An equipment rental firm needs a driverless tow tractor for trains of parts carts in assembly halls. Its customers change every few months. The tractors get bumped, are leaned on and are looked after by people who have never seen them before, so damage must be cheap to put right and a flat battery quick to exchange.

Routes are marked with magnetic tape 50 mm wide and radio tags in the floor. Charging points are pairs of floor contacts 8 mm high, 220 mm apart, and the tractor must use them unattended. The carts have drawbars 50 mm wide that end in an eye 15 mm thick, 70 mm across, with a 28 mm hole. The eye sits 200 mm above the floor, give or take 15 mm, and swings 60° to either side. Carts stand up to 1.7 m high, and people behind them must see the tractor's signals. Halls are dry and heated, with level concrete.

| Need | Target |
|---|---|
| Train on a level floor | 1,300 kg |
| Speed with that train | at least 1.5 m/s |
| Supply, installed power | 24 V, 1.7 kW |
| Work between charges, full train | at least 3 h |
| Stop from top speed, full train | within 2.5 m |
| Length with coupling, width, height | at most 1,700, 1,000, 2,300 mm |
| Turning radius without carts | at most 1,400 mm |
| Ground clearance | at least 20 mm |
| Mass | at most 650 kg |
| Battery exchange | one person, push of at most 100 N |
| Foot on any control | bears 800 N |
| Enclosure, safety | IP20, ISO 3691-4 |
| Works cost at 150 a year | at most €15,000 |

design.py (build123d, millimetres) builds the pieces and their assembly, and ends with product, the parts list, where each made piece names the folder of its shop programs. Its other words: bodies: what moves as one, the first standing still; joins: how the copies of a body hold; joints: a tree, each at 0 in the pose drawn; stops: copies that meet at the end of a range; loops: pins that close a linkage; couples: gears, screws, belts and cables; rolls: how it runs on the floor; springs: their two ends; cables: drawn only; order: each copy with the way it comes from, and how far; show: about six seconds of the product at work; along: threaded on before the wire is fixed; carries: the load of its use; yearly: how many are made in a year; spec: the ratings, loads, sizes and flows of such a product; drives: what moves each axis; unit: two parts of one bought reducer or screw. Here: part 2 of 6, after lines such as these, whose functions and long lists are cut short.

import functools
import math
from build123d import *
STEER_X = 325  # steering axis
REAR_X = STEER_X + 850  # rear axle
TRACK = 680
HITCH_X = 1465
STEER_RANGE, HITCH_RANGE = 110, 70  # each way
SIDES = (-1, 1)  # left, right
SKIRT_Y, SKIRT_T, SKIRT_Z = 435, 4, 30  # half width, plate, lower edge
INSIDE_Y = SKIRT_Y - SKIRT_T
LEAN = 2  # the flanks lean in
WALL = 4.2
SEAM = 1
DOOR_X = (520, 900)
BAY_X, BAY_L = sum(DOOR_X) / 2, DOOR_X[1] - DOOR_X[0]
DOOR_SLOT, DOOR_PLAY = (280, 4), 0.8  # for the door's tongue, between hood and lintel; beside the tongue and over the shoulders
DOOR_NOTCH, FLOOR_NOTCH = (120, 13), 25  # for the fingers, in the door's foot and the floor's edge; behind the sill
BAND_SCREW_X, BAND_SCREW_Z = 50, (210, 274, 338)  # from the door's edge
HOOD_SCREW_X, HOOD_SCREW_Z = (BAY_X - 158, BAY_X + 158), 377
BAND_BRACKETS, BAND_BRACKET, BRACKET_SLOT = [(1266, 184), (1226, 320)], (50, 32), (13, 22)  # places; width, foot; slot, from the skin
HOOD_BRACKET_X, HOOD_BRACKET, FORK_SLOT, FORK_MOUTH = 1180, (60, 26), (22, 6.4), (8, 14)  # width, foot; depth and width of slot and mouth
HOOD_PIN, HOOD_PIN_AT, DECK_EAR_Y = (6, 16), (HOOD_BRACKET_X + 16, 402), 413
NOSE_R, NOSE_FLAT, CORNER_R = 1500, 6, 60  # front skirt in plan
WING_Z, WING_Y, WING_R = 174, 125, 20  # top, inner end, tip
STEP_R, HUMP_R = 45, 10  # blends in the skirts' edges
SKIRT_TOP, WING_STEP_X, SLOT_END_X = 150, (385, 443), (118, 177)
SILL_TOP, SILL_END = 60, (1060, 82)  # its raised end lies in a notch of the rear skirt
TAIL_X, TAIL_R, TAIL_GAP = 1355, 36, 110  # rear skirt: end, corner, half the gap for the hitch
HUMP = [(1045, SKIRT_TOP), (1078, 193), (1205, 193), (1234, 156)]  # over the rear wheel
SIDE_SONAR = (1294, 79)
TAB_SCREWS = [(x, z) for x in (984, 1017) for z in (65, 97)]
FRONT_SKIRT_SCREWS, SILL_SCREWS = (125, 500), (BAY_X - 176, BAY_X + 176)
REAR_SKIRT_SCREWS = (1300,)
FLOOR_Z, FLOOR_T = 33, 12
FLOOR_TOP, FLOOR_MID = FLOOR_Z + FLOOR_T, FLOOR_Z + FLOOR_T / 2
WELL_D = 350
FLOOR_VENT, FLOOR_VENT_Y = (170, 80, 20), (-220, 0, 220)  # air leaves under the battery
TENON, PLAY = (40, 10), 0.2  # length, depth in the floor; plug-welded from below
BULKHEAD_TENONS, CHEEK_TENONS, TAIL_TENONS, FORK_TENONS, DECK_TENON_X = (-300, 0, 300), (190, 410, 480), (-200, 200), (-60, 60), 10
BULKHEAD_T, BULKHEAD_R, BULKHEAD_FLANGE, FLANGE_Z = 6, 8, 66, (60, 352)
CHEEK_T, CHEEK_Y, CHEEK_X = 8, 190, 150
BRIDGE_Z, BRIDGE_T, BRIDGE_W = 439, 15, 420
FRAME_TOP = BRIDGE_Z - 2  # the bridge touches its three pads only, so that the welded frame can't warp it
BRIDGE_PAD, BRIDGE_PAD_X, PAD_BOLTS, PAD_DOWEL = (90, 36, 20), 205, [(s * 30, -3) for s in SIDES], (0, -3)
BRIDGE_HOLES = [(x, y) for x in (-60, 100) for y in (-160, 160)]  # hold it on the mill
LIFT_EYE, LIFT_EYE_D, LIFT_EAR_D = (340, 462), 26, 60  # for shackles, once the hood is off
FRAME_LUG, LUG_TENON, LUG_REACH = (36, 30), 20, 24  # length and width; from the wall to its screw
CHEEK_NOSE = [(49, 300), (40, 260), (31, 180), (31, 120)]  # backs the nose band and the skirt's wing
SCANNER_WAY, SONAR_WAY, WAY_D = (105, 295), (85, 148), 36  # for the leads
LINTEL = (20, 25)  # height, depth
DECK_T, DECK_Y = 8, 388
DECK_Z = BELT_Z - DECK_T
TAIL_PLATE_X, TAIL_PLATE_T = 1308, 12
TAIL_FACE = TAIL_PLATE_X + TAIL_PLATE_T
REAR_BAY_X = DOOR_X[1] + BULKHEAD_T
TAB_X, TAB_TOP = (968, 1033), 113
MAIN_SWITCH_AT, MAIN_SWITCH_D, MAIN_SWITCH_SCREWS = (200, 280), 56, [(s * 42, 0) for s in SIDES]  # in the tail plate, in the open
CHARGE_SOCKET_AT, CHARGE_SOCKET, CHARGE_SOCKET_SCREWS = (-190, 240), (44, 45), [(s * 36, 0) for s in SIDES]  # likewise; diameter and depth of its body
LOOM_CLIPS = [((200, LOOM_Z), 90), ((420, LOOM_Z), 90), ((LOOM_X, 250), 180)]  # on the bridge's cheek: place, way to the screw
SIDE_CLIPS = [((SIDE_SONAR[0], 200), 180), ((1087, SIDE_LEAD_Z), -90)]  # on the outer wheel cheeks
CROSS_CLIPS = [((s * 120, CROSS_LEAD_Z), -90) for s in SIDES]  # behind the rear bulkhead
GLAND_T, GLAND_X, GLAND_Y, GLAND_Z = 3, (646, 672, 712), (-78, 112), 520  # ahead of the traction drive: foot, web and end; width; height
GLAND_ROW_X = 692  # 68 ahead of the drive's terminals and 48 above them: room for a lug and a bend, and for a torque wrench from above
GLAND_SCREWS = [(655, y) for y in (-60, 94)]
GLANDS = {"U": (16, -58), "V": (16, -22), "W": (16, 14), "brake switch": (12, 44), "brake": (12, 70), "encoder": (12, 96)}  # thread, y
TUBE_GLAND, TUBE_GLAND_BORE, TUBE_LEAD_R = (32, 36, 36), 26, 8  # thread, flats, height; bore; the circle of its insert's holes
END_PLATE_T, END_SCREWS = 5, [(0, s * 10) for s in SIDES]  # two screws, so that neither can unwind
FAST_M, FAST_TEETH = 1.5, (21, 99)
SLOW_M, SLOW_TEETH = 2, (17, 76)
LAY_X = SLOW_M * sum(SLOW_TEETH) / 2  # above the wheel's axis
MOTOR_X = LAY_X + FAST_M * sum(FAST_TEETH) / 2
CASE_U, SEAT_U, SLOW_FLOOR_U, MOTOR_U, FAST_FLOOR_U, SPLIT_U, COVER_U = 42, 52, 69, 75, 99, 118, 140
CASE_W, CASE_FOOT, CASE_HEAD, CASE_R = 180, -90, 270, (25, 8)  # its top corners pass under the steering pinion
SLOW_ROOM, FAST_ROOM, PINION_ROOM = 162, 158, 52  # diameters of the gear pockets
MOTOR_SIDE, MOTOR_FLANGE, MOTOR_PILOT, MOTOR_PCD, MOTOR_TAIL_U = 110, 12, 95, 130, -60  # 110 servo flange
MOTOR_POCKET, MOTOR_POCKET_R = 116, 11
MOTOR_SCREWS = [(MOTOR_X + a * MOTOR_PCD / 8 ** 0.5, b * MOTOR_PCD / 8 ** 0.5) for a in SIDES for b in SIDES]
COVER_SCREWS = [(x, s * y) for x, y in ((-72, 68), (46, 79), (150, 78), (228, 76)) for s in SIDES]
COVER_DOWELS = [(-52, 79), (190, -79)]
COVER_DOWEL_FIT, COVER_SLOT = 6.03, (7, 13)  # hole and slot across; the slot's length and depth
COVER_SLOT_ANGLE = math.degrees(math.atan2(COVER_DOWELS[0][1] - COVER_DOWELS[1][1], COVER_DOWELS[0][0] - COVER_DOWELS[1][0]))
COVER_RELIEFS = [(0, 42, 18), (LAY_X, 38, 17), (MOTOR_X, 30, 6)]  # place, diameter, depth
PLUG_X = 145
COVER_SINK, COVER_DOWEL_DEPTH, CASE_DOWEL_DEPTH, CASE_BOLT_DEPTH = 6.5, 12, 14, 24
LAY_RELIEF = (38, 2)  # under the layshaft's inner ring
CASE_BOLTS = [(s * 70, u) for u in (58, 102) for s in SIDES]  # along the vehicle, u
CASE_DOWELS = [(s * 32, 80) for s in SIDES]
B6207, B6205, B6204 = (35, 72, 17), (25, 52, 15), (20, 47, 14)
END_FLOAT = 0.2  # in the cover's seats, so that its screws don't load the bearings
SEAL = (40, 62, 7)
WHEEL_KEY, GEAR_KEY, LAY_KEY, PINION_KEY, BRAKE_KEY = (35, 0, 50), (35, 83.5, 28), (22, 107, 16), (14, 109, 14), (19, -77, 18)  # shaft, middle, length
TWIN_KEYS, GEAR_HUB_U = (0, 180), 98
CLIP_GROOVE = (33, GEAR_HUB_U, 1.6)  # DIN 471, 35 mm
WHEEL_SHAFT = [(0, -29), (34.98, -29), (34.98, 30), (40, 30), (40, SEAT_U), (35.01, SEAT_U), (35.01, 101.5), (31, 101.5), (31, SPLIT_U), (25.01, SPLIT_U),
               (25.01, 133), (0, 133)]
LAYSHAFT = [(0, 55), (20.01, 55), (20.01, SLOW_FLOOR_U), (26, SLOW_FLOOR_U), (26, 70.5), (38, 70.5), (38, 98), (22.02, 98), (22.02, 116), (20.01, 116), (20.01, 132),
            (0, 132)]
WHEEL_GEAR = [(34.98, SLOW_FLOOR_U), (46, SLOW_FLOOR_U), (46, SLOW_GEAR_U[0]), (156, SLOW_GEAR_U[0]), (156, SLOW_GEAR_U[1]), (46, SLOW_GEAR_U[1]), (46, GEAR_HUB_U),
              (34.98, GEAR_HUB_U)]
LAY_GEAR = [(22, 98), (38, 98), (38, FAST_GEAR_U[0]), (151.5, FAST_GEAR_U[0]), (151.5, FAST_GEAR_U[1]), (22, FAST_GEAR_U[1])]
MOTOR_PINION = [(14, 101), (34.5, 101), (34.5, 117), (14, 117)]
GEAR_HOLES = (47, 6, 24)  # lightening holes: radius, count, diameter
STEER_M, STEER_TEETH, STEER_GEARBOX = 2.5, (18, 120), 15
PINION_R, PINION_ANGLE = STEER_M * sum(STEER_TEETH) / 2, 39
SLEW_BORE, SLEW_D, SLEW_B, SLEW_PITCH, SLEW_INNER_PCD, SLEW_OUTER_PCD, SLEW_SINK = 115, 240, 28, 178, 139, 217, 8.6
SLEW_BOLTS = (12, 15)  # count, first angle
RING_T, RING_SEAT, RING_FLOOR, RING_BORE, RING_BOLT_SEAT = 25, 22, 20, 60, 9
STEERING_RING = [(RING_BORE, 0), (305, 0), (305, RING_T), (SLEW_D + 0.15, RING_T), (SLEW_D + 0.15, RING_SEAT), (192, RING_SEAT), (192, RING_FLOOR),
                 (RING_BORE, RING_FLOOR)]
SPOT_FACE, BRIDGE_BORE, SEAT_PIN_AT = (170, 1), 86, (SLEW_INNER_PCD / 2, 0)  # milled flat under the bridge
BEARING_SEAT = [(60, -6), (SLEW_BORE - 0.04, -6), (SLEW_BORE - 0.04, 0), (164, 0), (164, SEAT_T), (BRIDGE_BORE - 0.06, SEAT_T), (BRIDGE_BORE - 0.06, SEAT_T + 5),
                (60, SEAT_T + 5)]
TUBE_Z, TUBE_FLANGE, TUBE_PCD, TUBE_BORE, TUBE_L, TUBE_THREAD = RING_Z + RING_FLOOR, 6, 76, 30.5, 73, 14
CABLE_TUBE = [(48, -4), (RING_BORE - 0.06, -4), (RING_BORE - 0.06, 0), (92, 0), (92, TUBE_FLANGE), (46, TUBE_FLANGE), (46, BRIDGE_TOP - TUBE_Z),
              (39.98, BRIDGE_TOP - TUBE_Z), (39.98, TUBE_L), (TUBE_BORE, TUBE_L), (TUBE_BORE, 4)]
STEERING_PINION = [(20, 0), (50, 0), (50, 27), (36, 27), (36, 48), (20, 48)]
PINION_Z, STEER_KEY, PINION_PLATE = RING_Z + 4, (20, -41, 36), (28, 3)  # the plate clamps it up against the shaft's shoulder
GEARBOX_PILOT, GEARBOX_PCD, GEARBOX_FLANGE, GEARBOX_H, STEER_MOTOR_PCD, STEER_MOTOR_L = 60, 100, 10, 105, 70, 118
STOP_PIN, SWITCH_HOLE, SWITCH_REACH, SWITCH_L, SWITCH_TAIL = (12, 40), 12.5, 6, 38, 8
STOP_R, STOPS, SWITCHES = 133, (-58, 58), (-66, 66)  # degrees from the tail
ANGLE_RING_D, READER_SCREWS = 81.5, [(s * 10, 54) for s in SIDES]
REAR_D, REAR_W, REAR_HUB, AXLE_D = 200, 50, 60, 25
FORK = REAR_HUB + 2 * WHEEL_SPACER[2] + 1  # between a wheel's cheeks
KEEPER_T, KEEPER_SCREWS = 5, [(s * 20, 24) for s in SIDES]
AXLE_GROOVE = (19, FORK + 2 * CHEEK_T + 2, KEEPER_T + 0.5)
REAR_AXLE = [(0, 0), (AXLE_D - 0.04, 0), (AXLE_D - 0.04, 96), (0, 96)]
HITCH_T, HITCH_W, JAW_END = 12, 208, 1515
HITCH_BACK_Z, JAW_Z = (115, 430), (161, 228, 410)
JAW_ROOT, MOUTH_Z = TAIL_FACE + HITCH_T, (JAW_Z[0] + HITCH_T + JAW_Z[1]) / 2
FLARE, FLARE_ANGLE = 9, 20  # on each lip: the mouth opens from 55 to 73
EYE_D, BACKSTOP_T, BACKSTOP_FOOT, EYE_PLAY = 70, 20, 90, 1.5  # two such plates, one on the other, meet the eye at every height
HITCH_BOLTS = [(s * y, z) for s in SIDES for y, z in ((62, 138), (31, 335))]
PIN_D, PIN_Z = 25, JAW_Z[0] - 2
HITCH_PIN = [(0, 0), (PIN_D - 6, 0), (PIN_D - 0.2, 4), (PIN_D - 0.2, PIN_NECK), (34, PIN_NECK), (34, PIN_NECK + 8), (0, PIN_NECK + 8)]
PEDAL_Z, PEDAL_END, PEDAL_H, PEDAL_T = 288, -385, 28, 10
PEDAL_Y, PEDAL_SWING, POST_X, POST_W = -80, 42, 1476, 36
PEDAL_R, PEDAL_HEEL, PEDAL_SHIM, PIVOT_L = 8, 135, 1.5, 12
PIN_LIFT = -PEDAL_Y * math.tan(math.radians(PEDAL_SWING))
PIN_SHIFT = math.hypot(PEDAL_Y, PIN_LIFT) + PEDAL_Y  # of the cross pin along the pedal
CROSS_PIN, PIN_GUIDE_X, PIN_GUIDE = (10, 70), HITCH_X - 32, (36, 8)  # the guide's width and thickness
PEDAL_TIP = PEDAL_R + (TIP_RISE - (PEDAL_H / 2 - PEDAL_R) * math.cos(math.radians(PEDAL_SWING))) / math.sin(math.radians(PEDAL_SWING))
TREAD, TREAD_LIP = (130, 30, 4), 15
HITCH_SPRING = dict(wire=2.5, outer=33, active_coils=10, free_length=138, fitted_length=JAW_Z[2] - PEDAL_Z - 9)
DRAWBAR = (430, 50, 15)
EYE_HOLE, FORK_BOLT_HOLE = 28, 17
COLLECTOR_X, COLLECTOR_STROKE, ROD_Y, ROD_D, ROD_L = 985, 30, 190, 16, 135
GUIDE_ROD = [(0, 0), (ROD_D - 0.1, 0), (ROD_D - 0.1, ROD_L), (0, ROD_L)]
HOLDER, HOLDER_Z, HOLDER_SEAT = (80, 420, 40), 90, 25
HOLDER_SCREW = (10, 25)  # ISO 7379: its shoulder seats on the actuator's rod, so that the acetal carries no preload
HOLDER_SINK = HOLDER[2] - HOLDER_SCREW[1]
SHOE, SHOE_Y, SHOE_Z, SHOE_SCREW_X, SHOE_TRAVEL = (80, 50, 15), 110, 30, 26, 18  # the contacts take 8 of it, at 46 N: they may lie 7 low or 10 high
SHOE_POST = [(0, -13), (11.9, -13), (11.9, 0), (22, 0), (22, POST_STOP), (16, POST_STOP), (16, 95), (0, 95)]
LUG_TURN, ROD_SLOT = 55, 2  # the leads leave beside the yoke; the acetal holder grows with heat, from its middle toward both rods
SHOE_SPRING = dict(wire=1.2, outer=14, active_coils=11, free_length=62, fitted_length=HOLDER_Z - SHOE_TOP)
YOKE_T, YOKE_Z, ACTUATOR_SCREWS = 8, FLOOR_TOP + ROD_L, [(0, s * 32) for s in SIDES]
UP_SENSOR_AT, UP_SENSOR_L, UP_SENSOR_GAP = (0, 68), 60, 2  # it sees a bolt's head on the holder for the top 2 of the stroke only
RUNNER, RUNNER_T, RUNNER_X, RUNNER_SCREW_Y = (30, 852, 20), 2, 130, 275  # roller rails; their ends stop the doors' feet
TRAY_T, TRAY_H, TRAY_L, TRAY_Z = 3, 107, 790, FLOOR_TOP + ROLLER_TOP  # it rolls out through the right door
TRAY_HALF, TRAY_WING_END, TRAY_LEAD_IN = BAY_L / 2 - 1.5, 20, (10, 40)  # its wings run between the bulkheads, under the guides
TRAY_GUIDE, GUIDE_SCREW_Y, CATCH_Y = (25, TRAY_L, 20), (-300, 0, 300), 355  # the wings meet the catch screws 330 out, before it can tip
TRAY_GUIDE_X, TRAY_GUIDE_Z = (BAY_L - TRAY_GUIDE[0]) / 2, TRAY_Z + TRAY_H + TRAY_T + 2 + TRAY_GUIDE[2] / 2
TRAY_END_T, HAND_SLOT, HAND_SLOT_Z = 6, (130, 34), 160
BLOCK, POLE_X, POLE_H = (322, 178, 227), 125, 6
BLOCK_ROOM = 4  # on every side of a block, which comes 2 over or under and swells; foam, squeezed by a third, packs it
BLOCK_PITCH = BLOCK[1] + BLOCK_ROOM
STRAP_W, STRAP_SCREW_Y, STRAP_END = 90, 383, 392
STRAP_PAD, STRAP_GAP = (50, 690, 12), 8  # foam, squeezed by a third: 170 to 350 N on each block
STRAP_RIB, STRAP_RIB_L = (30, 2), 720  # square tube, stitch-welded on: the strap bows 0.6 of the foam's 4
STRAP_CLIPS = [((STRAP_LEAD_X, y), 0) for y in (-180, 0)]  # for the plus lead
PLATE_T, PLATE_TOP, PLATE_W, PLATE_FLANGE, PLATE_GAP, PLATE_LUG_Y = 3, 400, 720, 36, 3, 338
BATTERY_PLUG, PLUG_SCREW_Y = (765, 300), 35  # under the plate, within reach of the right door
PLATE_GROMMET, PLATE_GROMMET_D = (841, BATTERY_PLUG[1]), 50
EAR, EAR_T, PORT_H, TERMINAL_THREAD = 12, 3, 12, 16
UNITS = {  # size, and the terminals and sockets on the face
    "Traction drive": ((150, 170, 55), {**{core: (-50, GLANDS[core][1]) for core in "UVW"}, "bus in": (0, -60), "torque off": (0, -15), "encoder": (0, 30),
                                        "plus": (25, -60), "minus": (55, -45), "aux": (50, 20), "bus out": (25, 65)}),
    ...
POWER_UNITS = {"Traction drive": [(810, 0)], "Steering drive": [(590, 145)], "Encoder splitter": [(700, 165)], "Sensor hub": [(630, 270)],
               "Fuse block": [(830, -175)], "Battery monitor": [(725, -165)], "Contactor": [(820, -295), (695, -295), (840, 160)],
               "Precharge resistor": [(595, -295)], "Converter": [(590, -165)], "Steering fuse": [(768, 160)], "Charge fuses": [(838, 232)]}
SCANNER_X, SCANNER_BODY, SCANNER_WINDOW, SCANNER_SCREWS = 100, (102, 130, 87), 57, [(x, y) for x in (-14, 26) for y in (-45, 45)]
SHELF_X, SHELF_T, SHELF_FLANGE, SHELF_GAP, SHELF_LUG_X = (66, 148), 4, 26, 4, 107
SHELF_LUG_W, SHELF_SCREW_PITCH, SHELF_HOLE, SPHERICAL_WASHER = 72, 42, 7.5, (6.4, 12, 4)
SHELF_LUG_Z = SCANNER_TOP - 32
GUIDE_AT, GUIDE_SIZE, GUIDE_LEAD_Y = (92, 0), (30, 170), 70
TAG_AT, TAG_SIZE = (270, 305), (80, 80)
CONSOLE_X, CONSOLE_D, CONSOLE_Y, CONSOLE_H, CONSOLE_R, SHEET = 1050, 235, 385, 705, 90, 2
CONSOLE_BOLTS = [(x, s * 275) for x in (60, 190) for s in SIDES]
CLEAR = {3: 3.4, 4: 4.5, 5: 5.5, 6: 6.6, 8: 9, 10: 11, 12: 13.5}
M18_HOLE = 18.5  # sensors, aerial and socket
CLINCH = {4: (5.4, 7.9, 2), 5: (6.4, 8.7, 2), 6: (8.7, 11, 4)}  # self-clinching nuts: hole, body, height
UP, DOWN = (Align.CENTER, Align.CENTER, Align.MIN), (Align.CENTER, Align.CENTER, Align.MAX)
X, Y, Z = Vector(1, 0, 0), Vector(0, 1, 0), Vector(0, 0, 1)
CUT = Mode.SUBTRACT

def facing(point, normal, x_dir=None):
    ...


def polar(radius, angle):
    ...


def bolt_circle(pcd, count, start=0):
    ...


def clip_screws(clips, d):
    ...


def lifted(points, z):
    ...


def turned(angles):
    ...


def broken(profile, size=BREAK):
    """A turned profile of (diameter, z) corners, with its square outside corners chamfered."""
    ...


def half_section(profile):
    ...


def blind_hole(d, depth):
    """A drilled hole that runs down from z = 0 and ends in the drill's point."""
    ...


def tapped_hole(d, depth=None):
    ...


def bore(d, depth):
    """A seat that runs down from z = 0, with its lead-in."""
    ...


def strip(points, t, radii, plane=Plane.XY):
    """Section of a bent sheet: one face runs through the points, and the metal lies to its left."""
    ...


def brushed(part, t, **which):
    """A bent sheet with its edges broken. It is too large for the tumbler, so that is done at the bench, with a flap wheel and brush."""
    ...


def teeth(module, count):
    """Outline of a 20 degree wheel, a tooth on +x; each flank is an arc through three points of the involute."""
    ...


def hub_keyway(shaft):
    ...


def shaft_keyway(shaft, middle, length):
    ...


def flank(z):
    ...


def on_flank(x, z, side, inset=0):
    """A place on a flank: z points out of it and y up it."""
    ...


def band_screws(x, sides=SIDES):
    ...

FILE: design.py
def make_sill():
    start, end, top = DOOR_X[0] + SEAM, SILL_END[0] - SEAM, SILL_END[1] - SEAM
    with BuildPart() as sill:
        with BuildSketch():
            Polygon((start, SKIRT_Z), (end, SKIRT_Z), (end, top), (DOOR_X[1], top), (DOOR_X[1], SILL_TOP), (start, SILL_TOP), align=None)
            with Locations(*[(x, FLOOR_MID) for x in SILL_SCREWS], *TAB_SCREWS[::2]):
                Circle(CLEAR[6] / 2, mode=CUT)
        extrude(amount=SKIRT_T)
    return sill.part


def rear_skirt_as_cut(right=False):
    with BuildPart() as skirt:
        extrude(strip([(DOOR_X[1], -SKIRT_Y), (TAIL_X, -SKIRT_Y), (TAIL_X, -TAIL_GAP)], SKIRT_T, TAIL_R - SKIRT_T), HUMP[1][1], dir=Z)
        with BuildSketch(Plane.XZ) as side:
            Polygon((DOOR_X[1], SILL_END[1]), SILL_END, (SILL_END[0], SKIRT_Z), (TAIL_X, SKIRT_Z), (TAIL_X, HUMP[-1][1]), *HUMP[::-1], (DOOR_X[1], SKIRT_TOP),
                    align=None)
            fillet([side.vertices().sort_by_distance((*corner, 0))[0] for corner in HUMP], HUMP_R)
            with Locations(*TAB_SCREWS[1::2], *[(x, FLOOR_MID) for x in REAR_SKIRT_SCREWS]):
                Circle(CLEAR[6] / 2, mode=CUT)
            with Locations(SIDE_SONAR):
                Circle(M18_HOLE / 2, mode=CUT)
        extrude(amount=SKIRT_Y, mode=Mode.INTERSECT)
        if right:
            mirror(about=Plane.XZ, mode=Mode.REPLACE)
    return skirt.part


def make_left_rear_skirt():
    return brushed(rear_skirt_as_cut(), SKIRT_T)


def make_right_rear_skirt():
    return brushed(rear_skirt_as_cut(right=True), SKIRT_T)


# ================================================================ welded frame
def sensor_plate_screws(size):
    return [(0, s * (size[1] / 2 + 26)) for s in SIDES]


def sensor_screws(size):
    return [(0, s * size[1] * 0.3) for s in SIDES]


def floor_taps():
    """The floor's tapped holes, by thread."""
    return {5: [(at[0] + x, at[1] + y) for at, size in ((GUIDE_AT, GUIDE_SIZE), (TAG_AT, TAG_SIZE)) for x, y in sensor_plate_screws(size)],
            6: [(BAY_X + a * RUNNER_X, b * RUNNER_SCREW_Y) for a in SIDES for b in SIDES]}


def floor_edge_taps():
    return [facing((x, s * INSIDE_Y, FLOOR_T / 2), s * Y) for s in SIDES for x in FRONT_SKIRT_SCREWS + SILL_SCREWS + REAR_SKIRT_SCREWS]


def tenons(positions, edge):
    """Under a plate whose lower edge lies at that height."""
    with BuildSketch() as tabs:
        with Locations(*[(x, edge) for x in positions]):
            Rectangle(*TENON, align=(Align.CENTER, Align.MAX))
    return tabs.sketch


def mortises(positions, t):
    """For a plate t thick that stands along x. The laser cuts them as wide as the floor is thick, so they are staggered: each bears on one face."""
    with BuildSketch() as slots:
        with Locations(*[(x, (-1) ** k * (FLOOR_T - t) / 2) for k, x in enumerate(positions)]):
            Rectangle(TENON[0] + PLAY, FLOOR_T + PLAY)
    return slots.sketch


def lug_mortise():
    with BuildSketch() as slot:
        Rectangle(LUG_TENON + PLAY, CHEEK_T + PLAY)
    return slot.sketch


def pad_notch():
    with BuildSketch() as notch:
        Rectangle(BRIDGE_PAD[0] + PLAY, 2 * BRIDGE_PAD[2])
    return notch.sketch


def pad_places():
    """In notches of the two cheeks and the front bulkhead."""
    z, half = BRIDGE_Z - BRIDGE_PAD[2], BRIDGE_PAD[1] / 2
    return [*[Location((BRIDGE_PAD_X, s * (CHEEK_Y + CHEEK_T - half), z), (0, 0, 90 - 90 * s)) for s in SIDES], Location((DOOR_X[0] - half, 0, z), (0, 0, -90))]


def on_pads(points, count=3):
    """From the steering axis."""
    return [(round(p.X - STEER_X, 3), round(p.Y, 3)) for pad in pad_places()[:count] for p in [(pad * Pos(*point)).position for point in points]]


def fork_cheeks():
    """The middles of the rear wheels' cheeks."""
    return [a * TRACK / 2 + b * (FORK + CHEEK_T) / 2 for a in SIDES for b in SIDES]


def make_floor_plate():
    end = TAIL_X - SKIRT_T - 0.5
    with BuildPart() as floor:
        with BuildSketch() as plan:
            with Locations((NOSE_R, 0)):
                Circle(NOSE_R - SKIRT_T - 0.5)
            Rectangle(end, 2 * INSIDE_Y, align=(Align.MIN, Align.CENTER), mode=Mode.INTERSECT)
            fillet([v for v in plan.vertices() if v.X < BAY_X and abs(v.Y) > WING_Y], CORNER_R - 2)
            fillet([v for v in plan.vertices() if v.X > BAY_X], TAIL_R - 2)
            with Locations((STEER_X, 0)):
                Circle(WELL_D / 2, mode=CUT)
            for at, size in ((GUIDE_AT, GUIDE_SIZE), (TAG_AT, TAG_SIZE)):
                with Locations(at):
                    RectangleRounded(size[0] + 28, size[1] + 28, 10, mode=CUT)
            with Locations(*[(REAR_X, s * TRACK / 2) for s in SIDES]):
                RectangleRounded(REAR_D + 16, FORK, 6, mode=CUT)
            with Locations(*[(REAR_X + x, y) for x in FORK_TENONS for y in fork_cheeks()], *[(sum(TAB_X) / 2, s * (INSIDE_Y - CHEEK_T / 2)) for s in SIDES]):
                Rectangle(TENON[0] + PLAY, CHEEK_T + PLAY, mode=CUT)
            with Locations(*[(0, s * (CHEEK_Y + CHEEK_T / 2)) for s in SIDES]):
                add(mortises(CHEEK_TENONS, CHEEK_T), mode=CUT)
            with Locations(*[(BAY_X + s * (BAY_L + BULKHEAD_T) / 2, 0) for s in SIDES]):
                add(mortises(BULKHEAD_TENONS, BULKHEAD_T), rotation=90, mode=CUT)
            with Locations((TAIL_PLATE_X + TAIL_PLATE_T / 2, 0)):
                add(mortises(TAIL_TENONS, TAIL_PLATE_T), rotation=90, mode=CUT)
            with Locations(*[(BAY_X, s * INSIDE_Y) for s in SIDES]):
                RectangleRounded(DOOR_NOTCH[0], 2 * FLOOR_NOTCH, FLOOR_T, mode=CUT)
            with Locations(*[(BAY_X, y) for y in FLOOR_VENT_Y]):
                RectangleRounded(*FLOOR_VENT, mode=CUT)
            with Locations(*[(COLLECTOR_X, s * SHOE_Y) for s in SIDES]):
                RectangleRounded(SHOE[0] + 24, SHOE[1] + 24, 10, mode=CUT)
            with Locations(*[(COLLECTOR_X, s * ROD_Y) for s in SIDES]):
                Circle(CLEAR[8] / 2, mode=CUT)
            for d, points in floor_taps().items():
                with Locations(*points):
                    Circle(d / 2, mode=CUT)
        extrude(amount=FLOOR_T)
        with Locations(*floor_edge_taps()):
            add(tapped_hole(6), mode=CUT)
    return floor.part


def make_bulkhead():
    """Origin on the floor line of the face toward the battery; the flanges carry the bands."""
    outer_r = BULKHEAD_R + BULKHEAD_T
    root = on_flank(0, FLANGE_Z[0], 1, WALL)
    flange_plane = Plane(root.position, x_dir=X, z_dir=Plane(root).y_dir)
    edge = [flank(z) - (WALL + outer_r) / math.cos(math.radians(LEAN)) for z in (FLOOR_TOP, FRAME_TOP)]
    with BuildPart() as bulkhead:
        with BuildSketch(Plane.YZ):
            Polygon((0, FLOOR_TOP), (edge[0], FLOOR_TOP), (edge[1], FRAME_TOP), (0, FRAME_TOP), align=None)
            add(tenons(BULKHEAD_TENONS[1:], FLOOR_TOP))
            with Locations(LIFT_EYE):
                Rectangle(LIFT_EAR_D, LIFT_EAR_D, align=(Align.CENTER, Align.MAX))
                Circle(LIFT_EAR_D / 2)
                Circle(LIFT_EYE_D / 2, mode=CUT)
            with Locations((0, BRIDGE_Z)):
                add(pad_notch(), mode=CUT)
            with Locations((PLATE_LUG_Y, PLATE_TOP - PLATE_T - CHEEK_T / 2)):
                add(lug_mortise(), mode=CUT)
            with Locations(*[(y, TRAY_GUIDE_Z) for y in GUIDE_SCREW_Y]):
                Circle(CLEAR[8] / 2, mode=CUT)
            with Locations(clip_screws(CROSS_CLIPS, 4)[1]):
                Circle(2, mode=CUT)
        extrude(amount=BULKHEAD_T)
        extrude(strip([(BULKHEAD_FLANGE, 0), (0, 0), (0, -40)], BULKHEAD_T, BULKHEAD_R, flange_plane), FLANGE_Z[1] - FLANGE_Z[0], dir=flange_plane.z_dir)
        with Locations(*band_screws(BAND_SCREW_X, [1])):
            Cylinder(3, 30, mode=CUT)
        with Locations(on_flank(0, HOOD_SCREW_Z, 1, WALL)):
            Box(4 * BULKHEAD_T, LINTEL[0] + PLAY, LINTEL[1], align=DOWN, mode=CUT)
        mirror(about=Plane.XZ)
    return bulkhead.part


def make_bridge_cheek():
    back = DOOR_X[0] - BULKHEAD_T
    with BuildPart() as cheek:
        with BuildSketch():
            Polygon((CHEEK_X, FLOOR_TOP), (back, FLOOR_TOP), (back, FRAME_TOP), (CHEEK_X, FRAME_TOP), *CHEEK_NOSE, (CHEEK_X, CHEEK_NOSE[-1][1]), align=None)
            add(tenons(CHEEK_TENONS, FLOOR_TOP))
            with Locations((BRIDGE_PAD_X, BRIDGE_Z)):
                add(pad_notch(), mode=CUT)
            with Locations((SHELF_LUG_X, SHELF_LUG_Z + CHEEK_T / 2)):
                add(lug_mortise(), mode=CUT)
            with Locations((STEER_X + 10, (FLOOR_TOP + BRIDGE_Z) / 2)):
                RectangleRounded(220, 260, 50, mode=CUT)  # hand hole for the brake's release lever and the grease plug
            for points, d in (((SCANNER_WAY, SONAR_WAY), WAY_D), (clip_screws(LOOM_CLIPS, 10), 4)):
                with Locations(*points):
                    Circle(d / 2, mode=CUT)
        extrude(amount=CHEEK_T)
    return cheek.part


def make_bridge_pad():
    with BuildPart() as pad:
        with BuildSketch():
            Rectangle(*BRIDGE_PAD[:2])
            with Locations(*PAD_BOLTS):
                Circle(5, mode=CUT)
            with Locations(PAD_DOWEL):
                Circle(4, mode=CUT)
        extrude(amount=BRIDGE_PAD[2])
    return pad.part


def wall_lug(width, screws):
    """x = 0 is the wall that its tenon goes into."""
    with BuildPart() as lug:
        with BuildSketch() as plan:
            Rectangle(FRAME_LUG[0], width, align=(Align.MIN, Align.CENTER))
            fillet(plan.vertices().group_by(Axis.X)[-1], 6)
            Rectangle(BULKHEAD_T, LUG_TENON, align=(Align.MAX, Align.CENTER))
            with Locations(*[(LUG_REACH, y) for y in screws]):
                Circle(3, mode=CUT)
        extrude(amount=CHEEK_T)
    return lug.part


def make_frame_lug():
    """Carries the power plate or a rear band's bracket."""
    return wall_lug(FRAME_LUG[1], [0])


def make_shelf_lug():
    return wall_lug(SHELF_LUG_W, [s * SHELF_SCREW_PITCH / 2 for s in SIDES])


def gearbox_screws():
    x, y = polar(PINION_R, PINION_ANGLE)
    return [(x + a, y + b) for a, b in bolt_circle(GEARBOX_PCD, 4, PINION_ANGLE + 45)]


def make_bridge():
    """Bolted on, never welded; it lifts out with the whole drive unit. Origin on the steering axis, on the underside."""
    with BuildPart() as bridge:
        with BuildSketch():
            with Locations(((CHEEK_X + DOOR_X[0]) / 2 - STEER_X, 0)):
                RectangleRounded(DOOR_X[0] - CHEEK_X, BRIDGE_W, 8)
        extrude(amount=BRIDGE_T)
        Cylinder(SPOT_FACE[0] / 2, SPOT_FACE[1], align=UP, mode=CUT)
        with Locations((0, 0, BRIDGE_T)):
            add(bore(BRIDGE_BORE, BRIDGE_T), mode=CUT)
            with Locations(polar(PINION_R, PINION_ANGLE)):
                add(bore(GEARBOX_PILOT, BRIDGE_T), mode=CUT)
            with Locations(*bolt_circle(SLEW_INNER_PCD, *SLEW_BOLTS)):
                CounterBoreHole(CLEAR[8] / 2, 7, SLEW_SINK)
            for points, d in ((gearbox_screws(), 6), (on_pads(PAD_BOLTS), CLEAR[10]), (on_pads([PAD_DOWEL], 2), 8.03), ([SEAT_PIN_AT], 4.2)):
                with Locations(*points):
                    Hole(d / 2)
            for points, d in ((STOPS, STOP_PIN[0]), (SWITCHES, SWITCH_HOLE)):
                with Locations(*[polar(STOP_R, angle) for angle in points]):
                    Hole(d / 2)
            with Locations(*BRIDGE_HOLES):
                Hole(CLEAR[6] / 2)
            with Locations(*READER_SCREWS):
                add(tapped_hole(3), mode=CUT)
    return bridge.part


def make_lintel():
    """Over a door, let into the bulkheads. The hood is screwed to its ends, at z = 0; its middle stands back for the door's tongue."""
    with BuildPart() as lintel:
        Box(BAY_L + 2 * BULKHEAD_T, *LINTEL, align=DOWN)
        Box(DOOR_SLOT[0], LINTEL[0], DOOR_SLOT[1], align=DOWN, mode=CUT)
        with Locations(*[(x - BAY_X, 0) for x in HOOD_SCREW_X]):
            add(tapped_hole(6), mode=CUT)
    return lintel.part


def make_wheel_cheek():
    """Origin on the rear axle."""
    front, back, low, high = -110, TAIL_PLATE_X - REAR_X, FLOOR_TOP - REAR_D / 2, DECK_Z - REAR_D / 2
    with BuildPart() as cheek:
        with BuildSketch():
            Polygon((front, low), (back, low), (back, high), (front, high), align=None)
            add(tenons(FORK_TENONS, low))
            with Locations((DECK_TENON_X, high)):
                Rectangle(TENON[0], DECK_T - 2, align=(Align.CENTER, Align.MIN))
            with Locations((10, 143)):
                RectangleRounded(150, 116, 35, mode=CUT)
            with Locations(*[(x - REAR_X, z - (CHEEK_T + REAR_D) / 2) for x, z in BAND_BRACKETS]):
                add(lug_mortise(), mode=CUT)
            Circle(AXLE_D / 2, mode=CUT)
            with Locations(*KEEPER_SCREWS):
                Circle(3, mode=CUT)
            with Locations(*[(x - REAR_X, z - REAR_D / 2) for x, z in clip_screws(SIDE_CLIPS, 4)]):
                Circle(2, mode=CUT)
        extrude(amount=CHEEK_T)
    return cheek.part


def make_tail_plate():
    with BuildPart() as plate:
        with BuildSketch():
            with Locations((0, (FLOOR_TOP + DECK_Z) / 2)):
                Rectangle(2 * DECK_Y, DECK_Z - FLOOR_TOP)
            add(tenons(TAIL_TENONS, FLOOR_TOP))
            with Locations(*HITCH_BOLTS):
                Circle(6, mode=CUT)
            with Locations(MAIN_SWITCH_AT):
                Circle(MAIN_SWITCH_D / 2 + 1, mode=CUT)
                with Locations(*MAIN_SWITCH_SCREWS):
                    Circle(3, mode=CUT)
            with Locations(CHARGE_SOCKET_AT):
                Circle(CHARGE_SOCKET[0] / 2 + 1, mode=CUT)
                with Locations(*CHARGE_SOCKET_SCREWS):
                    Circle(3, mode=CUT)
        extrude(amount=TAIL_PLATE_T)
    return plate.part


def make_deck():
    with BuildPart() as deck:
        with BuildSketch():
            with Locations(((REAR_BAY_X + TAIL_FACE - DECK_T) / 2, 0)):
                Rectangle(TAIL_FACE - DECK_T - REAR_BAY_X, 2 * DECK_Y)
            with Locations((HOOD_BRACKET_X, 0)):
                RectangleRounded(HOOD_BRACKET[0], 2 * DECK_EAR_Y, 6)
            with Locations(*[(HOOD_PIN_AT[0], s * HOOD_PIN_AT[1]) for s in SIDES]):
                Circle(HOOD_PIN[0] / 2, mode=CUT)
            with Locations((COLLECTOR_X, 0)):
                RectangleRounded(HOLDER[0] + 26, HOLDER[1] + 40, 15, mode=CUT)  # the collector goes in here
            with Locations(*[(CONSOLE_X + x, y) for x, y in CONSOLE_BOLTS]):
                Circle(4, mode=CUT)
            with Locations(*[(REAR_X + DECK_TENON_X, y) for y in fork_cheeks()]):
                Rectangle(TENON[0] + PLAY, CHEEK_T + PLAY, mode=CUT)
        extrude(amount=DECK_T)
    return deck.part


def make_skirt_tab():
    with BuildPart() as tab:
        with BuildSketch():
            Polygon((TAB_X[0], FLOOR_TOP), (TAB_X[1], FLOOR_TOP), (TAB_X[1], TAB_TOP), (TAB_X[0], TAB_TOP), align=None)
            add(tenons([sum(TAB_X) / 2], FLOOR_TOP))
            with Locations(*TAB_SCREWS):
                Circle(3, mode=CUT)
        extrude(amount=CHEEK_T)
    return tab.part


# ================================================================ drive unit; x points up from each part's axis, z is u
def case_outline():
    with BuildSketch() as outline:
        with Locations(((CASE_HEAD + CASE_FOOT) / 2, 0)):
            Rectangle(CASE_HEAD - CASE_FOOT, CASE_W)
        fillet(outline.vertices().group_by(Axis.X)[0], CASE_R[0])
        fillet(outline.vertices().group_by(Axis.X)[-1], CASE_R[1])
    return outline.sketch


def gear_room(fast):
    """Outline of the deep pocket for the slow pair, or of the whole pocket at the fast pair's level."""
    with BuildSketch() as room:
        Circle(SLOW_ROOM / 2)
        with Locations((LAY_X, 0)):
            Circle((FAST_ROOM if fast else PINION_ROOM) / 2)
    return room.sketch


def case_top(points):
    return [facing((CASE_HEAD, -along, u), X) for along, u in points]


def make_gear_case():
    """The seats are H7: the outer rings, whose load stands still, slide in, and no pressing force goes through the balls."""
    with BuildPart() as case:
        extrude(Plane.XY.offset(CASE_U) * case_outline(), SPLIT_U - CASE_U)
        extrude(Plane.XY.offset(FAST_FLOOR_U) * gear_room(True), SPLIT_U - FAST_FLOOR_U, dir=Z, mode=CUT)
        extrude(Plane.XY.offset(SLOW_FLOOR_U) * gear_room(False), SPLIT_U - SLOW_FLOOR_U, dir=Z, mode=CUT)
        with Locations((0, 0, SLOW_FLOOR_U)):
            add(bore(B6207[1], B6207[2]), mode=CUT)
        with Locations(facing((0, 0, CASE_U), -Z)):
            add(bore(SEAL[1], SEAT_U - CASE_U), mode=CUT)
        with Locations((LAY_X, 0, SLOW_FLOOR_U)):
            add(bore(B6204[1], B6204[2]), mode=CUT)
            Cylinder(LAY_RELIEF[0] / 2, B6204[2] + LAY_RELIEF[1], align=DOWN, mode=CUT)
        with BuildSketch(Plane.XY.offset(CASE_U)):
            with Locations((MOTOR_X, 0)):
                RectangleRounded(MOTOR_POCKET, MOTOR_POCKET, MOTOR_POCKET_R)
        extrude(amount=MOTOR_U - CASE_U, mode=CUT)
        with Locations(facing((MOTOR_X, 0, MOTOR_U), -Z)):
            add(bore(MOTOR_PILOT, SPLIT_U - MOTOR_U), mode=CUT)
        with Locations(*[facing(p, -Z) for p in lifted(MOTOR_SCREWS, MOTOR_U)]):
            add(tapped_hole(8), mode=CUT)
        with Locations(*lifted(COVER_SCREWS, SPLIT_U)):
            add(tapped_hole(6), mode=CUT)
        with Locations(*lifted(COVER_DOWELS, SPLIT_U)):
            add(blind_hole(6, COVER_DOWEL_DEPTH), mode=CUT)
        with Locations(*case_top(CASE_BOLTS)):
            add(tapped_hole(10, CASE_BOLT_DEPTH), mode=CUT)
        with Locations(*case_top(CASE_DOWELS)):
            add(blind_hole(8, CASE_DOWEL_DEPTH), mode=CUT)
    return case.part


def cover_slot():
    with BuildSketch() as slot:
        with Locations(COVER_DOWELS[1]):
            SlotOverall(COVER_SLOT[0], COVER_DOWEL_FIT, rotation=COVER_SLOT_ANGLE)
    return slot.sketch


def make_gear_cover():
    """Closed on liquid sealant; the case holds semi-fluid grease."""
    with BuildPart() as cover:
        extrude(Plane.XY.offset(SPLIT_U) * case_outline(), COVER_U - SPLIT_U)
        for x, bearing in ((0, B6205), (LAY_X, B6204)):
            with Locations(facing((x, 0, SPLIT_U), -Z)):
                add(bore(bearing[1], bearing[2] + END_FLOAT), mode=CUT)
        for x, d, depth in COVER_RELIEFS:
            with Locations((x, 0, SPLIT_U)):
                Cylinder(d / 2, depth, align=UP, mode=CUT)
        with Locations(*lifted(COVER_SCREWS, COVER_U)):
            CounterBoreHole(CLEAR[6] / 2, 5.5, COVER_SINK)
        with Locations((*COVER_DOWELS[0], COVER_U)):
            Hole(COVER_DOWEL_FIT / 2)
        extrude(Plane.XY.offset(SPLIT_U) * cover_slot(), COVER_SLOT[1], dir=Z, mode=CUT)
        with Locations((PLUG_X, 0, COVER_U)):
            Hole(5)  # M10 x 1 for the grease plug
    return cover.part


def make_wheel_shaft():
    with BuildPart() as shaft:
        revolve(half_section(broken(WHEEL_SHAFT)), Axis.Z)
        d, u, width = CLIP_GROOVE
        revolve(half_section([(d, u), (d + 4, u), (d + 4, u + width), (d, u + width)]), Axis.Z, mode=CUT)
        add(shaft_keyway(*WHEEL_KEY), mode=CUT)
        with Locations(*turned(TWIN_KEYS)):
            add(shaft_keyway(*GEAR_KEY), mode=CUT)
        with Locations(*[facing(p, -Z) for p in lifted(END_SCREWS, WHEEL_SHAFT[0][1])]):
            add(tapped_hole(8), mode=CUT)
    return shaft.part


def make_wheel_end_plate():
    with BuildPart() as plate:
        with BuildSketch():
            Circle(24)
            with Locations(*END_SCREWS):
                Circle(CLEAR[8] / 2, mode=CUT)
        extrude(amount=END_PLATE_T)
    return plate.part


def make_layshaft():
    with BuildPart() as shaft:
        revolve(half_section(broken(LAYSHAFT)), Axis.Z)
        extrude(teeth(SLOW_M, SLOW_TEETH[0]), COVER_U, dir=Z, mode=Mode.INTERSECT)
        with Locations(*turned(TWIN_KEYS)):
            add(shaft_keyway(*LAY_KEY), mode=CUT)
    return shaft.part

def spur_gear(blank, module, count, shaft, keys=(0,), lightened=False):
    with BuildPart() as gear:
        revolve(half_section(broken(blank)), Axis.Z)
        extrude(Plane.XY.offset(-1) * teeth(module, count), COVER_U, dir=Z, mode=Mode.INTERSECT)
        with Locations(*turned(keys)):
            add(hub_keyway(shaft), mode=CUT)
        if lightened:
            with PolarLocations(GEAR_HOLES[0], GEAR_HOLES[1], 30):
                Cylinder(GEAR_HOLES[2] / 2, COVER_U, align=UP, mode=CUT)
    return gear.part


def make_wheel_gear():
    return spur_gear(WHEEL_GEAR, SLOW_M, SLOW_TEETH[1], GEAR_KEY[0], TWIN_KEYS, lightened=True)


def make_lay_gear():
    return spur_gear(LAY_GEAR, FAST_M, FAST_TEETH[1], LAY_KEY[0], TWIN_KEYS, lightened=True)


def make_motor_pinion():
    return spur_gear(MOTOR_PINION, FAST_M, FAST_TEETH[0], PINION_KEY[0])


def make_steering_ring():
    """Toothed ring that carries the gear case under the slewing bearing's outer ring."""
    with BuildPart() as ring:
        revolve(half_section(broken(STEERING_RING)), Axis.Z)
        extrude(Plane.XY.offset(-1) * teeth(STEER_M, STEER_TEETH[1]), RING_T + 2, dir=Z, mode=Mode.INTERSECT)
        with Locations((0, 0, RING_T)):
            with Locations(*[(x, -u) for x, u in CASE_BOLTS]):
                CounterBoreHole(CLEAR[10] / 2, 9, RING_T - RING_BOLT_SEAT)
            for points, d in ((bolt_circle(SLEW_OUTER_PCD, *SLEW_BOLTS), 8), (bolt_circle(TUBE_PCD, 4), 5), ([(x, -u) for x, u in CASE_DOWELS], 8.03),
                              ([(-STOP_R, 0)], STOP_PIN[0])):
                with Locations(*points):
                    Hole(d / 2)
    return ring.part


def make_steering_pinion():
    return spur_gear(STEERING_PINION, STEER_M, STEER_TEETH[0], STEER_KEY[0])


def make_pinion_end_plate():
    with BuildPart() as plate:
        with BuildSketch():
            Circle(PINION_PLATE[0] / 2)
            Circle(CLEAR[6] / 2, mode=CUT)
        extrude(amount=PINION_PLATE[1])
    return plate.part


def make_bearing_seat():
    with BuildPart() as seat:
        revolve(half_section(broken(BEARING_SEAT)), Axis.Z)
        with Locations(*bolt_circle(SLEW_INNER_PCD, *SLEW_BOLTS)):
            Hole(CLEAR[8] / 2)
        with Locations(SEAT_PIN_AT):
            Hole(2)
    return seat.part


def make_cable_tube():
    with BuildPart() as tube:
        revolve(half_section(broken(CABLE_TUBE)), Axis.Z)
        with Locations(*bolt_circle(TUBE_PCD, 4)):
            Hole(CLEAR[5] / 2)
        with Locations((0, 0, TUBE_L)):
            Cylinder(TUBE_GLAND[0] / 2, TUBE_THREAD, align=DOWN, mode=CUT)  # M32 x 1.5 for the gland that turns with it
    return tube.part


def gland_places():
    return {name: Pos(GLAND_ROW_X, y, GLAND_Z + GLAND_T) for name, (_, y) in GLANDS.items()}


def make_gland_plate():
    """Stands on the power plate and holds the fixed ends of the cables that twist with the steering."""
    foot, web, end = GLAND_X
    with BuildPart() as plate:
        extrude(strip([(foot, PLATE_TOP), (web, PLATE_TOP), (web, GLAND_Z), (end, GLAND_Z)], GLAND_T, GLAND_T, Plane.XZ.offset(-GLAND_Y[1])),
                GLAND_Y[1] - GLAND_Y[0], dir=-Y)
        with Locations(*lifted(GLAND_SCREWS, PLATE_TOP + GLAND_T)):
            Hole(CLEAR[5] / 2, GLAND_T)
        for name, at in gland_places().items():
            with Locations(at):
                Hole(GLANDS[name][0] / 2 + 0.25, GLAND_T)
    return plate.part


# ================================================================ rear axles and hitch
def make_rear_axle():
    with BuildPart() as axle:
        revolve(half_section(broken(REAR_AXLE, 1)), Axis.Z)
        d, z, width = AXLE_GROOVE
        revolve(half_section([(d, z), (AXLE_D, z), (AXLE_D, z + width), (d, z + width)]), Axis.Z, mode=CUT)
    return axle.part


def make_axle_keeper():
    with BuildPart() as keeper:
        with BuildSketch():
            with Locations((0, AXLE_GROOVE[0] / 2 + 0.1)):
                RectangleRounded(64, 26, 3, align=(Align.CENTER, Align.MIN))
            with Locations(*KEEPER_SCREWS):
                Circle(CLEAR[6] / 2, mode=CUT)
        extrude(amount=KEEPER_T)
    return keeper.part


def make_hitch_back():
    with BuildPart() as back:
        with BuildSketch():
            with Locations((0, sum(HITCH_BACK_Z) / 2)):
                RectangleRounded(HITCH_W, HITCH_BACK_Z[1] - HITCH_BACK_Z[0], 6)
            with Locations(*HITCH_BOLTS):
                Circle(CLEAR[12] / 2, mode=CUT)
            with Locations((0, MOUTH_Z)):
                Rectangle(TENON[0] + PLAY, 2 * BACKSTOP_T + PLAY, mode=CUT)
        extrude(amount=HITCH_T)
    return back.part


def make_hitch_jaw():
    """Origin on the pin's axis; the middle one is turned over, so that the two lips flare."""
    end = JAW_END - HITCH_X
    with BuildPart() as jaw:
        with BuildSketch() as plan:
            with Locations(((JAW_ROOT + JAW_END) / 2 - HITCH_X, 0)):
                Rectangle(JAW_END - JAW_ROOT, HITCH_W)
            fillet(plan.vertices().group_by(Axis.X)[-1], 18)
            Circle(PIN_D / 2, mode=CUT)
        extrude(amount=HITCH_T)
        with Locations(Location((end, 0, HITCH_T - FLARE), (0, FLARE_ANGLE, 0))):
            Box(2 * end, 2 * HITCH_W, HITCH_T, align=UP, mode=CUT)
    return jaw.part


def make_backstop():
    """Its cup centres the eye under the pin, and its flanks clear the drawbar at full swing. Origin on the pin's axis."""
    root, half, (c, s) = JAW_ROOT - HITCH_X, HITCH_W / 2, polar(1, HITCH_RANGE)
    apex = -(DRAWBAR[1] / 2 + EYE_PLAY) / s
    with BuildPart() as stop:
        with BuildSketch():
            side = [(root, BACKSTOP_FOOT / 2), (apex, half), (apex + half * c / s, half)]
            Polygon(*[(x, -y) for x, y in side], (apex, 0), *side[::-1], align=None)
            Circle(EYE_D / 2 + EYE_PLAY, mode=CUT)
            with Locations((root, 0)):
                Rectangle(TENON[1], TENON[0], align=(Align.MAX, Align.CENTER))
        extrude(amount=BACKSTOP_T)
    return stop.part


def make_pin_guide():
    """The cross pin's front end runs in its slot, so that the hitch pin can't turn. Origin on the cross pin at rest."""
    with BuildPart() as guide:
        with BuildSketch():
            with Locations((0, (JAW_Z[1] + HITCH_T + JAW_Z[2]) / 2 - PEDAL_Z)):
                Rectangle(PIN_GUIDE[0], JAW_Z[2] - JAW_Z[1] - HITCH_T)
            with Locations((0, PIN_LIFT / 2)):
                SlotCenterToCenter(round(PIN_LIFT) + 4, CROSS_PIN[0] + 0.8, rotation=90, mode=CUT)
        extrude(amount=PIN_GUIDE[1])
    return guide.part


def make_pedal_post():
    """Origin on the pedal's pivot."""
    with BuildPart() as post:
        with BuildSketch():
            with Locations((0, (JAW_Z[1] + HITCH_T + JAW_Z[2]) / 2 - PEDAL_Z)):
                Rectangle(POST_W, JAW_Z[2] - JAW_Z[1] - HITCH_T)
            Circle(4, mode=CUT)
        extrude(amount=HITCH_T)
    return post.part


def make_hitch_pin():
    with BuildPart() as pin:
        revolve(half_section(broken(HITCH_PIN, 1)), Axis.Z)
        with Locations(facing((0, 0, PEDAL_Z - PIN_Z), X)):
            Cylinder(CROSS_PIN[0] / 2, 2 * PIN_D, mode=CUT)
    return pin.part


def make_pedal():
    toe = PEDAL_END - PEDAL_Y
    with BuildPart() as pedal:
        with BuildSketch():
            with Locations(((PEDAL_TIP + toe) / 2, 0)):
                RectangleRounded(PEDAL_TIP - toe, PEDAL_H, PEDAL_R)
            with Locations((PEDAL_HEEL, 0)):  # rests on the middle jaw
                RectangleRounded(20, PEDAL_Z - JAW_Z[1] - HITCH_T, 4, align=(Align.CENTER, Align.MAX))
            Circle(5.1, mode=CUT)
            with Locations((PIN_SHIFT / 2 - PEDAL_Y, 0)):
                SlotCenterToCenter(round(PIN_SHIFT) + 4, CROSS_PIN[0] + 1, mode=CUT)  # takes the hitch pin's cross pin
        extrude(amount=PEDAL_T)
    return pedal.part


def make_pedal_tread():
    """Its outer end is turned up, to keep the shoe on when the pedal is down."""
    half = TREAD[0] / 2
    with BuildPart() as tread:
        extrude(strip([(-half, TREAD_LIP), (-half, 0), (half, 0)], TREAD[2], TREAD[2], Plane.YZ), TREAD[1] / 2, both=True)
        fillet(tread.edges().filter_by(Axis.Z).group_by(Axis.Y)[-1] + tread.edges().filter_by(Axis.Y).group_by(Axis.Z)[-1], 6)
    return tread.part


def make_drawbar():
    """The first cart's drawbar, from its eye to its fork bolt."""
    with BuildPart() as bar:
        with BuildSketch() as plan:
            Circle(EYE_D / 2)
            with Locations((DRAWBAR[0] / 2, 0)):
                SlotCenterToCenter(DRAWBAR[0], DRAWBAR[1])
            Circle(EYE_HOLE / 2, mode=CUT)
            with Locations((DRAWBAR[0], 0)):
                Circle(FORK_BOLT_HOLE / 2, mode=CUT)
        extrude(amount=DRAWBAR[2])
    return bar.part


def coil_spring(spring):
    with BuildPart() as coil:
        Cylinder(spring["outer"] / 2, spring["fitted_length"], align=UP)
        Cylinder(spring["outer"] / 2 - spring["wire"], spring["fitted_length"], align=UP, mode=CUT)
    return coil.part


def make_hitch_spring():
    return coil_spring(HITCH_SPRING)


# ================================================================ charging collector
def shoe_screws():
    return [(a * SHOE_SCREW_X, b * SHOE_Y) for b in SIDES for a in SIDES]


def make_guide_rod():
    with BuildPart() as rod:
        revolve(half_section(broken(GUIDE_ROD)), Axis.Z)
        with Locations(facing((0, 0, 0), -Z), (0, 0, ROD_L)):
            add(tapped_hole(8), mode=CUT)
    return rod.part


def make_collector_yoke():
    with BuildPart() as yoke:
        with BuildSketch():
            RectangleRounded(60, HOLDER[1], 12)
            with Locations((0, 0), *[(0, s * SHOE_Y) for s in SIDES]):
                Circle(12, mode=CUT)  # for the actuator's rod, and a key on the lugs' screws
            with Locations(*[(0, s * ROD_Y) for s in SIDES]):
                Circle(CLEAR[8] / 2, mode=CUT)
            with Locations(*ACTUATOR_SCREWS):
                Circle(3, mode=CUT)
            with Locations(UP_SENSOR_AT):
                Circle(SWITCH_HOLE / 2, mode=CUT)
        extrude(amount=YOKE_T)
    return yoke.part


def make_shoe_holder():
    with BuildPart() as holder:
        with BuildSketch():
            RectangleRounded(HOLDER[0], HOLDER[1], 10)
            with Locations(*[(0, s * ROD_Y) for s in SIDES]):
                SlotCenterToCenter(ROD_SLOT, ROD_D + 0.2, rotation=90, mode=CUT)
        extrude(amount=HOLDER[2])
        with Locations((0, 0, HOLDER[2])):
            with Locations(*[(0, s * SHOE_Y) for s in SIDES]):
                Hole(8.5)
            with Locations(*shoe_screws()):
                CounterBoreHole(5.1, 9, HOLDER[2] - HOLDER_SEAT)
            Hole(HOLDER_SCREW[0] / 2)
            with Locations(UP_SENSOR_AT):
                add(tapped_hole(8), mode=CUT)
        Cylinder(9, HOLDER_SINK, align=UP, mode=CUT)  # sinks the actuator's screw
    return holder.part


def make_charging_shoe():
    with BuildPart() as shoe:
        with BuildSketch():
            RectangleRounded(SHOE[0], SHOE[1], 8)
        extrude(amount=SHOE[2])
        chamfer(shoe.edges().group_by(Axis.Z)[0], 4)  # rides onto the floor contact
        Hole(6)
        with Locations(*[(s * SHOE_SCREW_X, 0) for s in SIDES]):
            Hole(4)
    return shoe.part


def make_shoe_post():
    with BuildPart() as post:
        revolve(half_section(broken(SHOE_POST)), Axis.Z)
        with Locations((0, 0, SHOE_POST[-1][1])):
            add(tapped_hole(8), mode=CUT)
    return post.part


def make_shoe_spring():
    return coil_spring(SHOE_SPRING)


# ================================================================ battery bay, power plate and sensor mounts
def make_battery_tray():
    half, (narrow, long) = BLOCK[0] / 2 + BLOCK_ROOM + TRAY_T, TRAY_LEAD_IN
    with BuildPart() as tray:
        extrude(strip([(-TRAY_HALF, TRAY_H), (-half, TRAY_H), (-half, 0), (half, 0), (half, TRAY_H), (TRAY_HALF, TRAY_H)], TRAY_T, TRAY_T, Plane.XZ), TRAY_L / 2,
                both=True)
        with Locations((0, TRAY_WING_END, TRAY_H - 2 * TRAY_T)):
            Box(BAY_L, TRAY_L, TRAY_H, align=(Align.CENTER, Align.MIN, Align.MIN), mode=CUT)
        with BuildSketch(Plane.XY.offset(TRAY_H)):
            Polygon((TRAY_HALF - narrow, -TRAY_L / 2), (TRAY_HALF, -TRAY_L / 2), (TRAY_HALF, long - TRAY_L / 2), align=None)
            mirror(about=Plane.YZ)
        extrude(amount=2 * TRAY_T, both=True, mode=CUT)
        with Locations(*[(0, s * STRAP_SCREW_Y) for s in SIDES]):
            Hole(CLINCH[6][0] / 2)
    return tray.part


def tray_screws():
    return [(s * TRAY_GUIDE_X, TRAY_GUIDE_Z) for s in SIDES]


def make_tray_end():
    """The tray's grip; at home it butts on the ends of the guides, and is screwed to them."""
    with BuildPart() as end:
        with BuildSketch():
            with Locations((0, TRAY_Z)):
                RectangleRounded(2 * TRAY_HALF, TRAY_GUIDE_Z + 14 - TRAY_Z, 6, align=(Align.CENTER, Align.MIN))
            with Locations((0, HAND_SLOT_Z)):
                SlotOverall(*HAND_SLOT, mode=CUT)
            with Locations(*tray_screws()):
                SlotCenterToCenter(2, CLEAR[8], mode=CUT)
        extrude(amount=TRAY_END_T)
    return end.part


def make_tray_guide():
    """Flat bar on a bulkhead; it keeps the tray's wing down."""
    with BuildPart() as guide:
        Box(*TRAY_GUIDE)
        with Locations(*[facing((0, y, 0), X) for y in GUIDE_SCREW_Y], (0, CATCH_Y)):
            Cylinder(4, 2 * TRAY_GUIDE[0], mode=CUT)
        with Locations(facing((0, TRAY_L / 2, 0), Y)):
            add(tapped_hole(8), mode=CUT)
    return guide.part


def make_battery_strap():
    leg, end, high = 2 * BLOCK_PITCH + BLOCK_ROOM / 2, STRAP_END, BLOCK[2] + STRAP_GAP
    with BuildPart() as strap:
        extrude(strip([(-end, 0), (-leg, 0), (-leg, high), (leg, high), (leg, 0), (end, 0)], TRAY_T, TRAY_T, Plane.YZ), STRAP_W / 2, both=True)
        with Locations(*[(0, s * STRAP_SCREW_Y) for s in SIDES]):
            Hole(CLEAR[6] / 2)
        with Locations(*clip_screws(STRAP_CLIPS, 10)):
            Hole(2)
    return strap.part


def make_strap_rib():
    side, wall = STRAP_RIB
    with BuildPart() as tube:
        with BuildSketch(Plane.XZ):
            RectangleRounded(side, side, 2 * wall)
            RectangleRounded(side - 2 * wall, side - 2 * wall, wall, mode=CUT)
        extrude(amount=STRAP_RIB_L / 2, both=True)
    return tube.part


def foam_pad(size):
    """At its free thickness; z = 0 is the face that sticks."""
    with BuildPart() as pad:
        Box(*size, align=UP)
    return pad.part


def unit_screws(units):
    """Two screws across the corners of each unit's foot."""
    return [(x + s * (UNITS[name][0][0] / 2 - 10), y + s * (UNITS[name][0][1] / 2 + EAR / 2)) for name, places in units.items() for x, y in places for s in SIDES]


def plug_screws():
    return [(BATTERY_PLUG[0], BATTERY_PLUG[1] + s * PLUG_SCREW_Y) for s in SIDES]


def plate_screws():
    return [(BAY_X + a * (BAY_L / 2 - LUG_REACH), b * PLATE_LUG_Y) for a in SIDES for b in SIDES]


def make_power_plate():
    """Lies on four lugs; z = 0 is the face that carries the drives."""
    front, back, rim = DOOR_X[0] + PLATE_GAP, DOOR_X[1] - PLATE_GAP, PLATE_FLANGE
    with BuildPart() as plate:
        extrude(strip([(front, rim), (front, -PLATE_T), (back, -PLATE_T), (back, rim)], PLATE_T, PLATE_T, Plane.XZ), PLATE_W / 2, both=True)
        with BuildSketch():
            for points, d in ((unit_screws(POWER_UNITS) + GLAND_SCREWS + plug_screws(), CLINCH[5][0]), (plate_screws(), CLEAR[6] + 0.4),
                              ([PLATE_GROMMET], PLATE_GROMMET_D)):
                with Locations(*points):
                    Circle(d / 2)
        extrude(amount=-PLATE_T, mode=CUT)
    return plate.part


def shelf_screws():
    return [(SHELF_LUG_X - SCANNER_X + a * SHELF_SCREW_PITCH / 2, b * (CHEEK_Y - LUG_REACH)) for b in SIDES for a in SIDES]
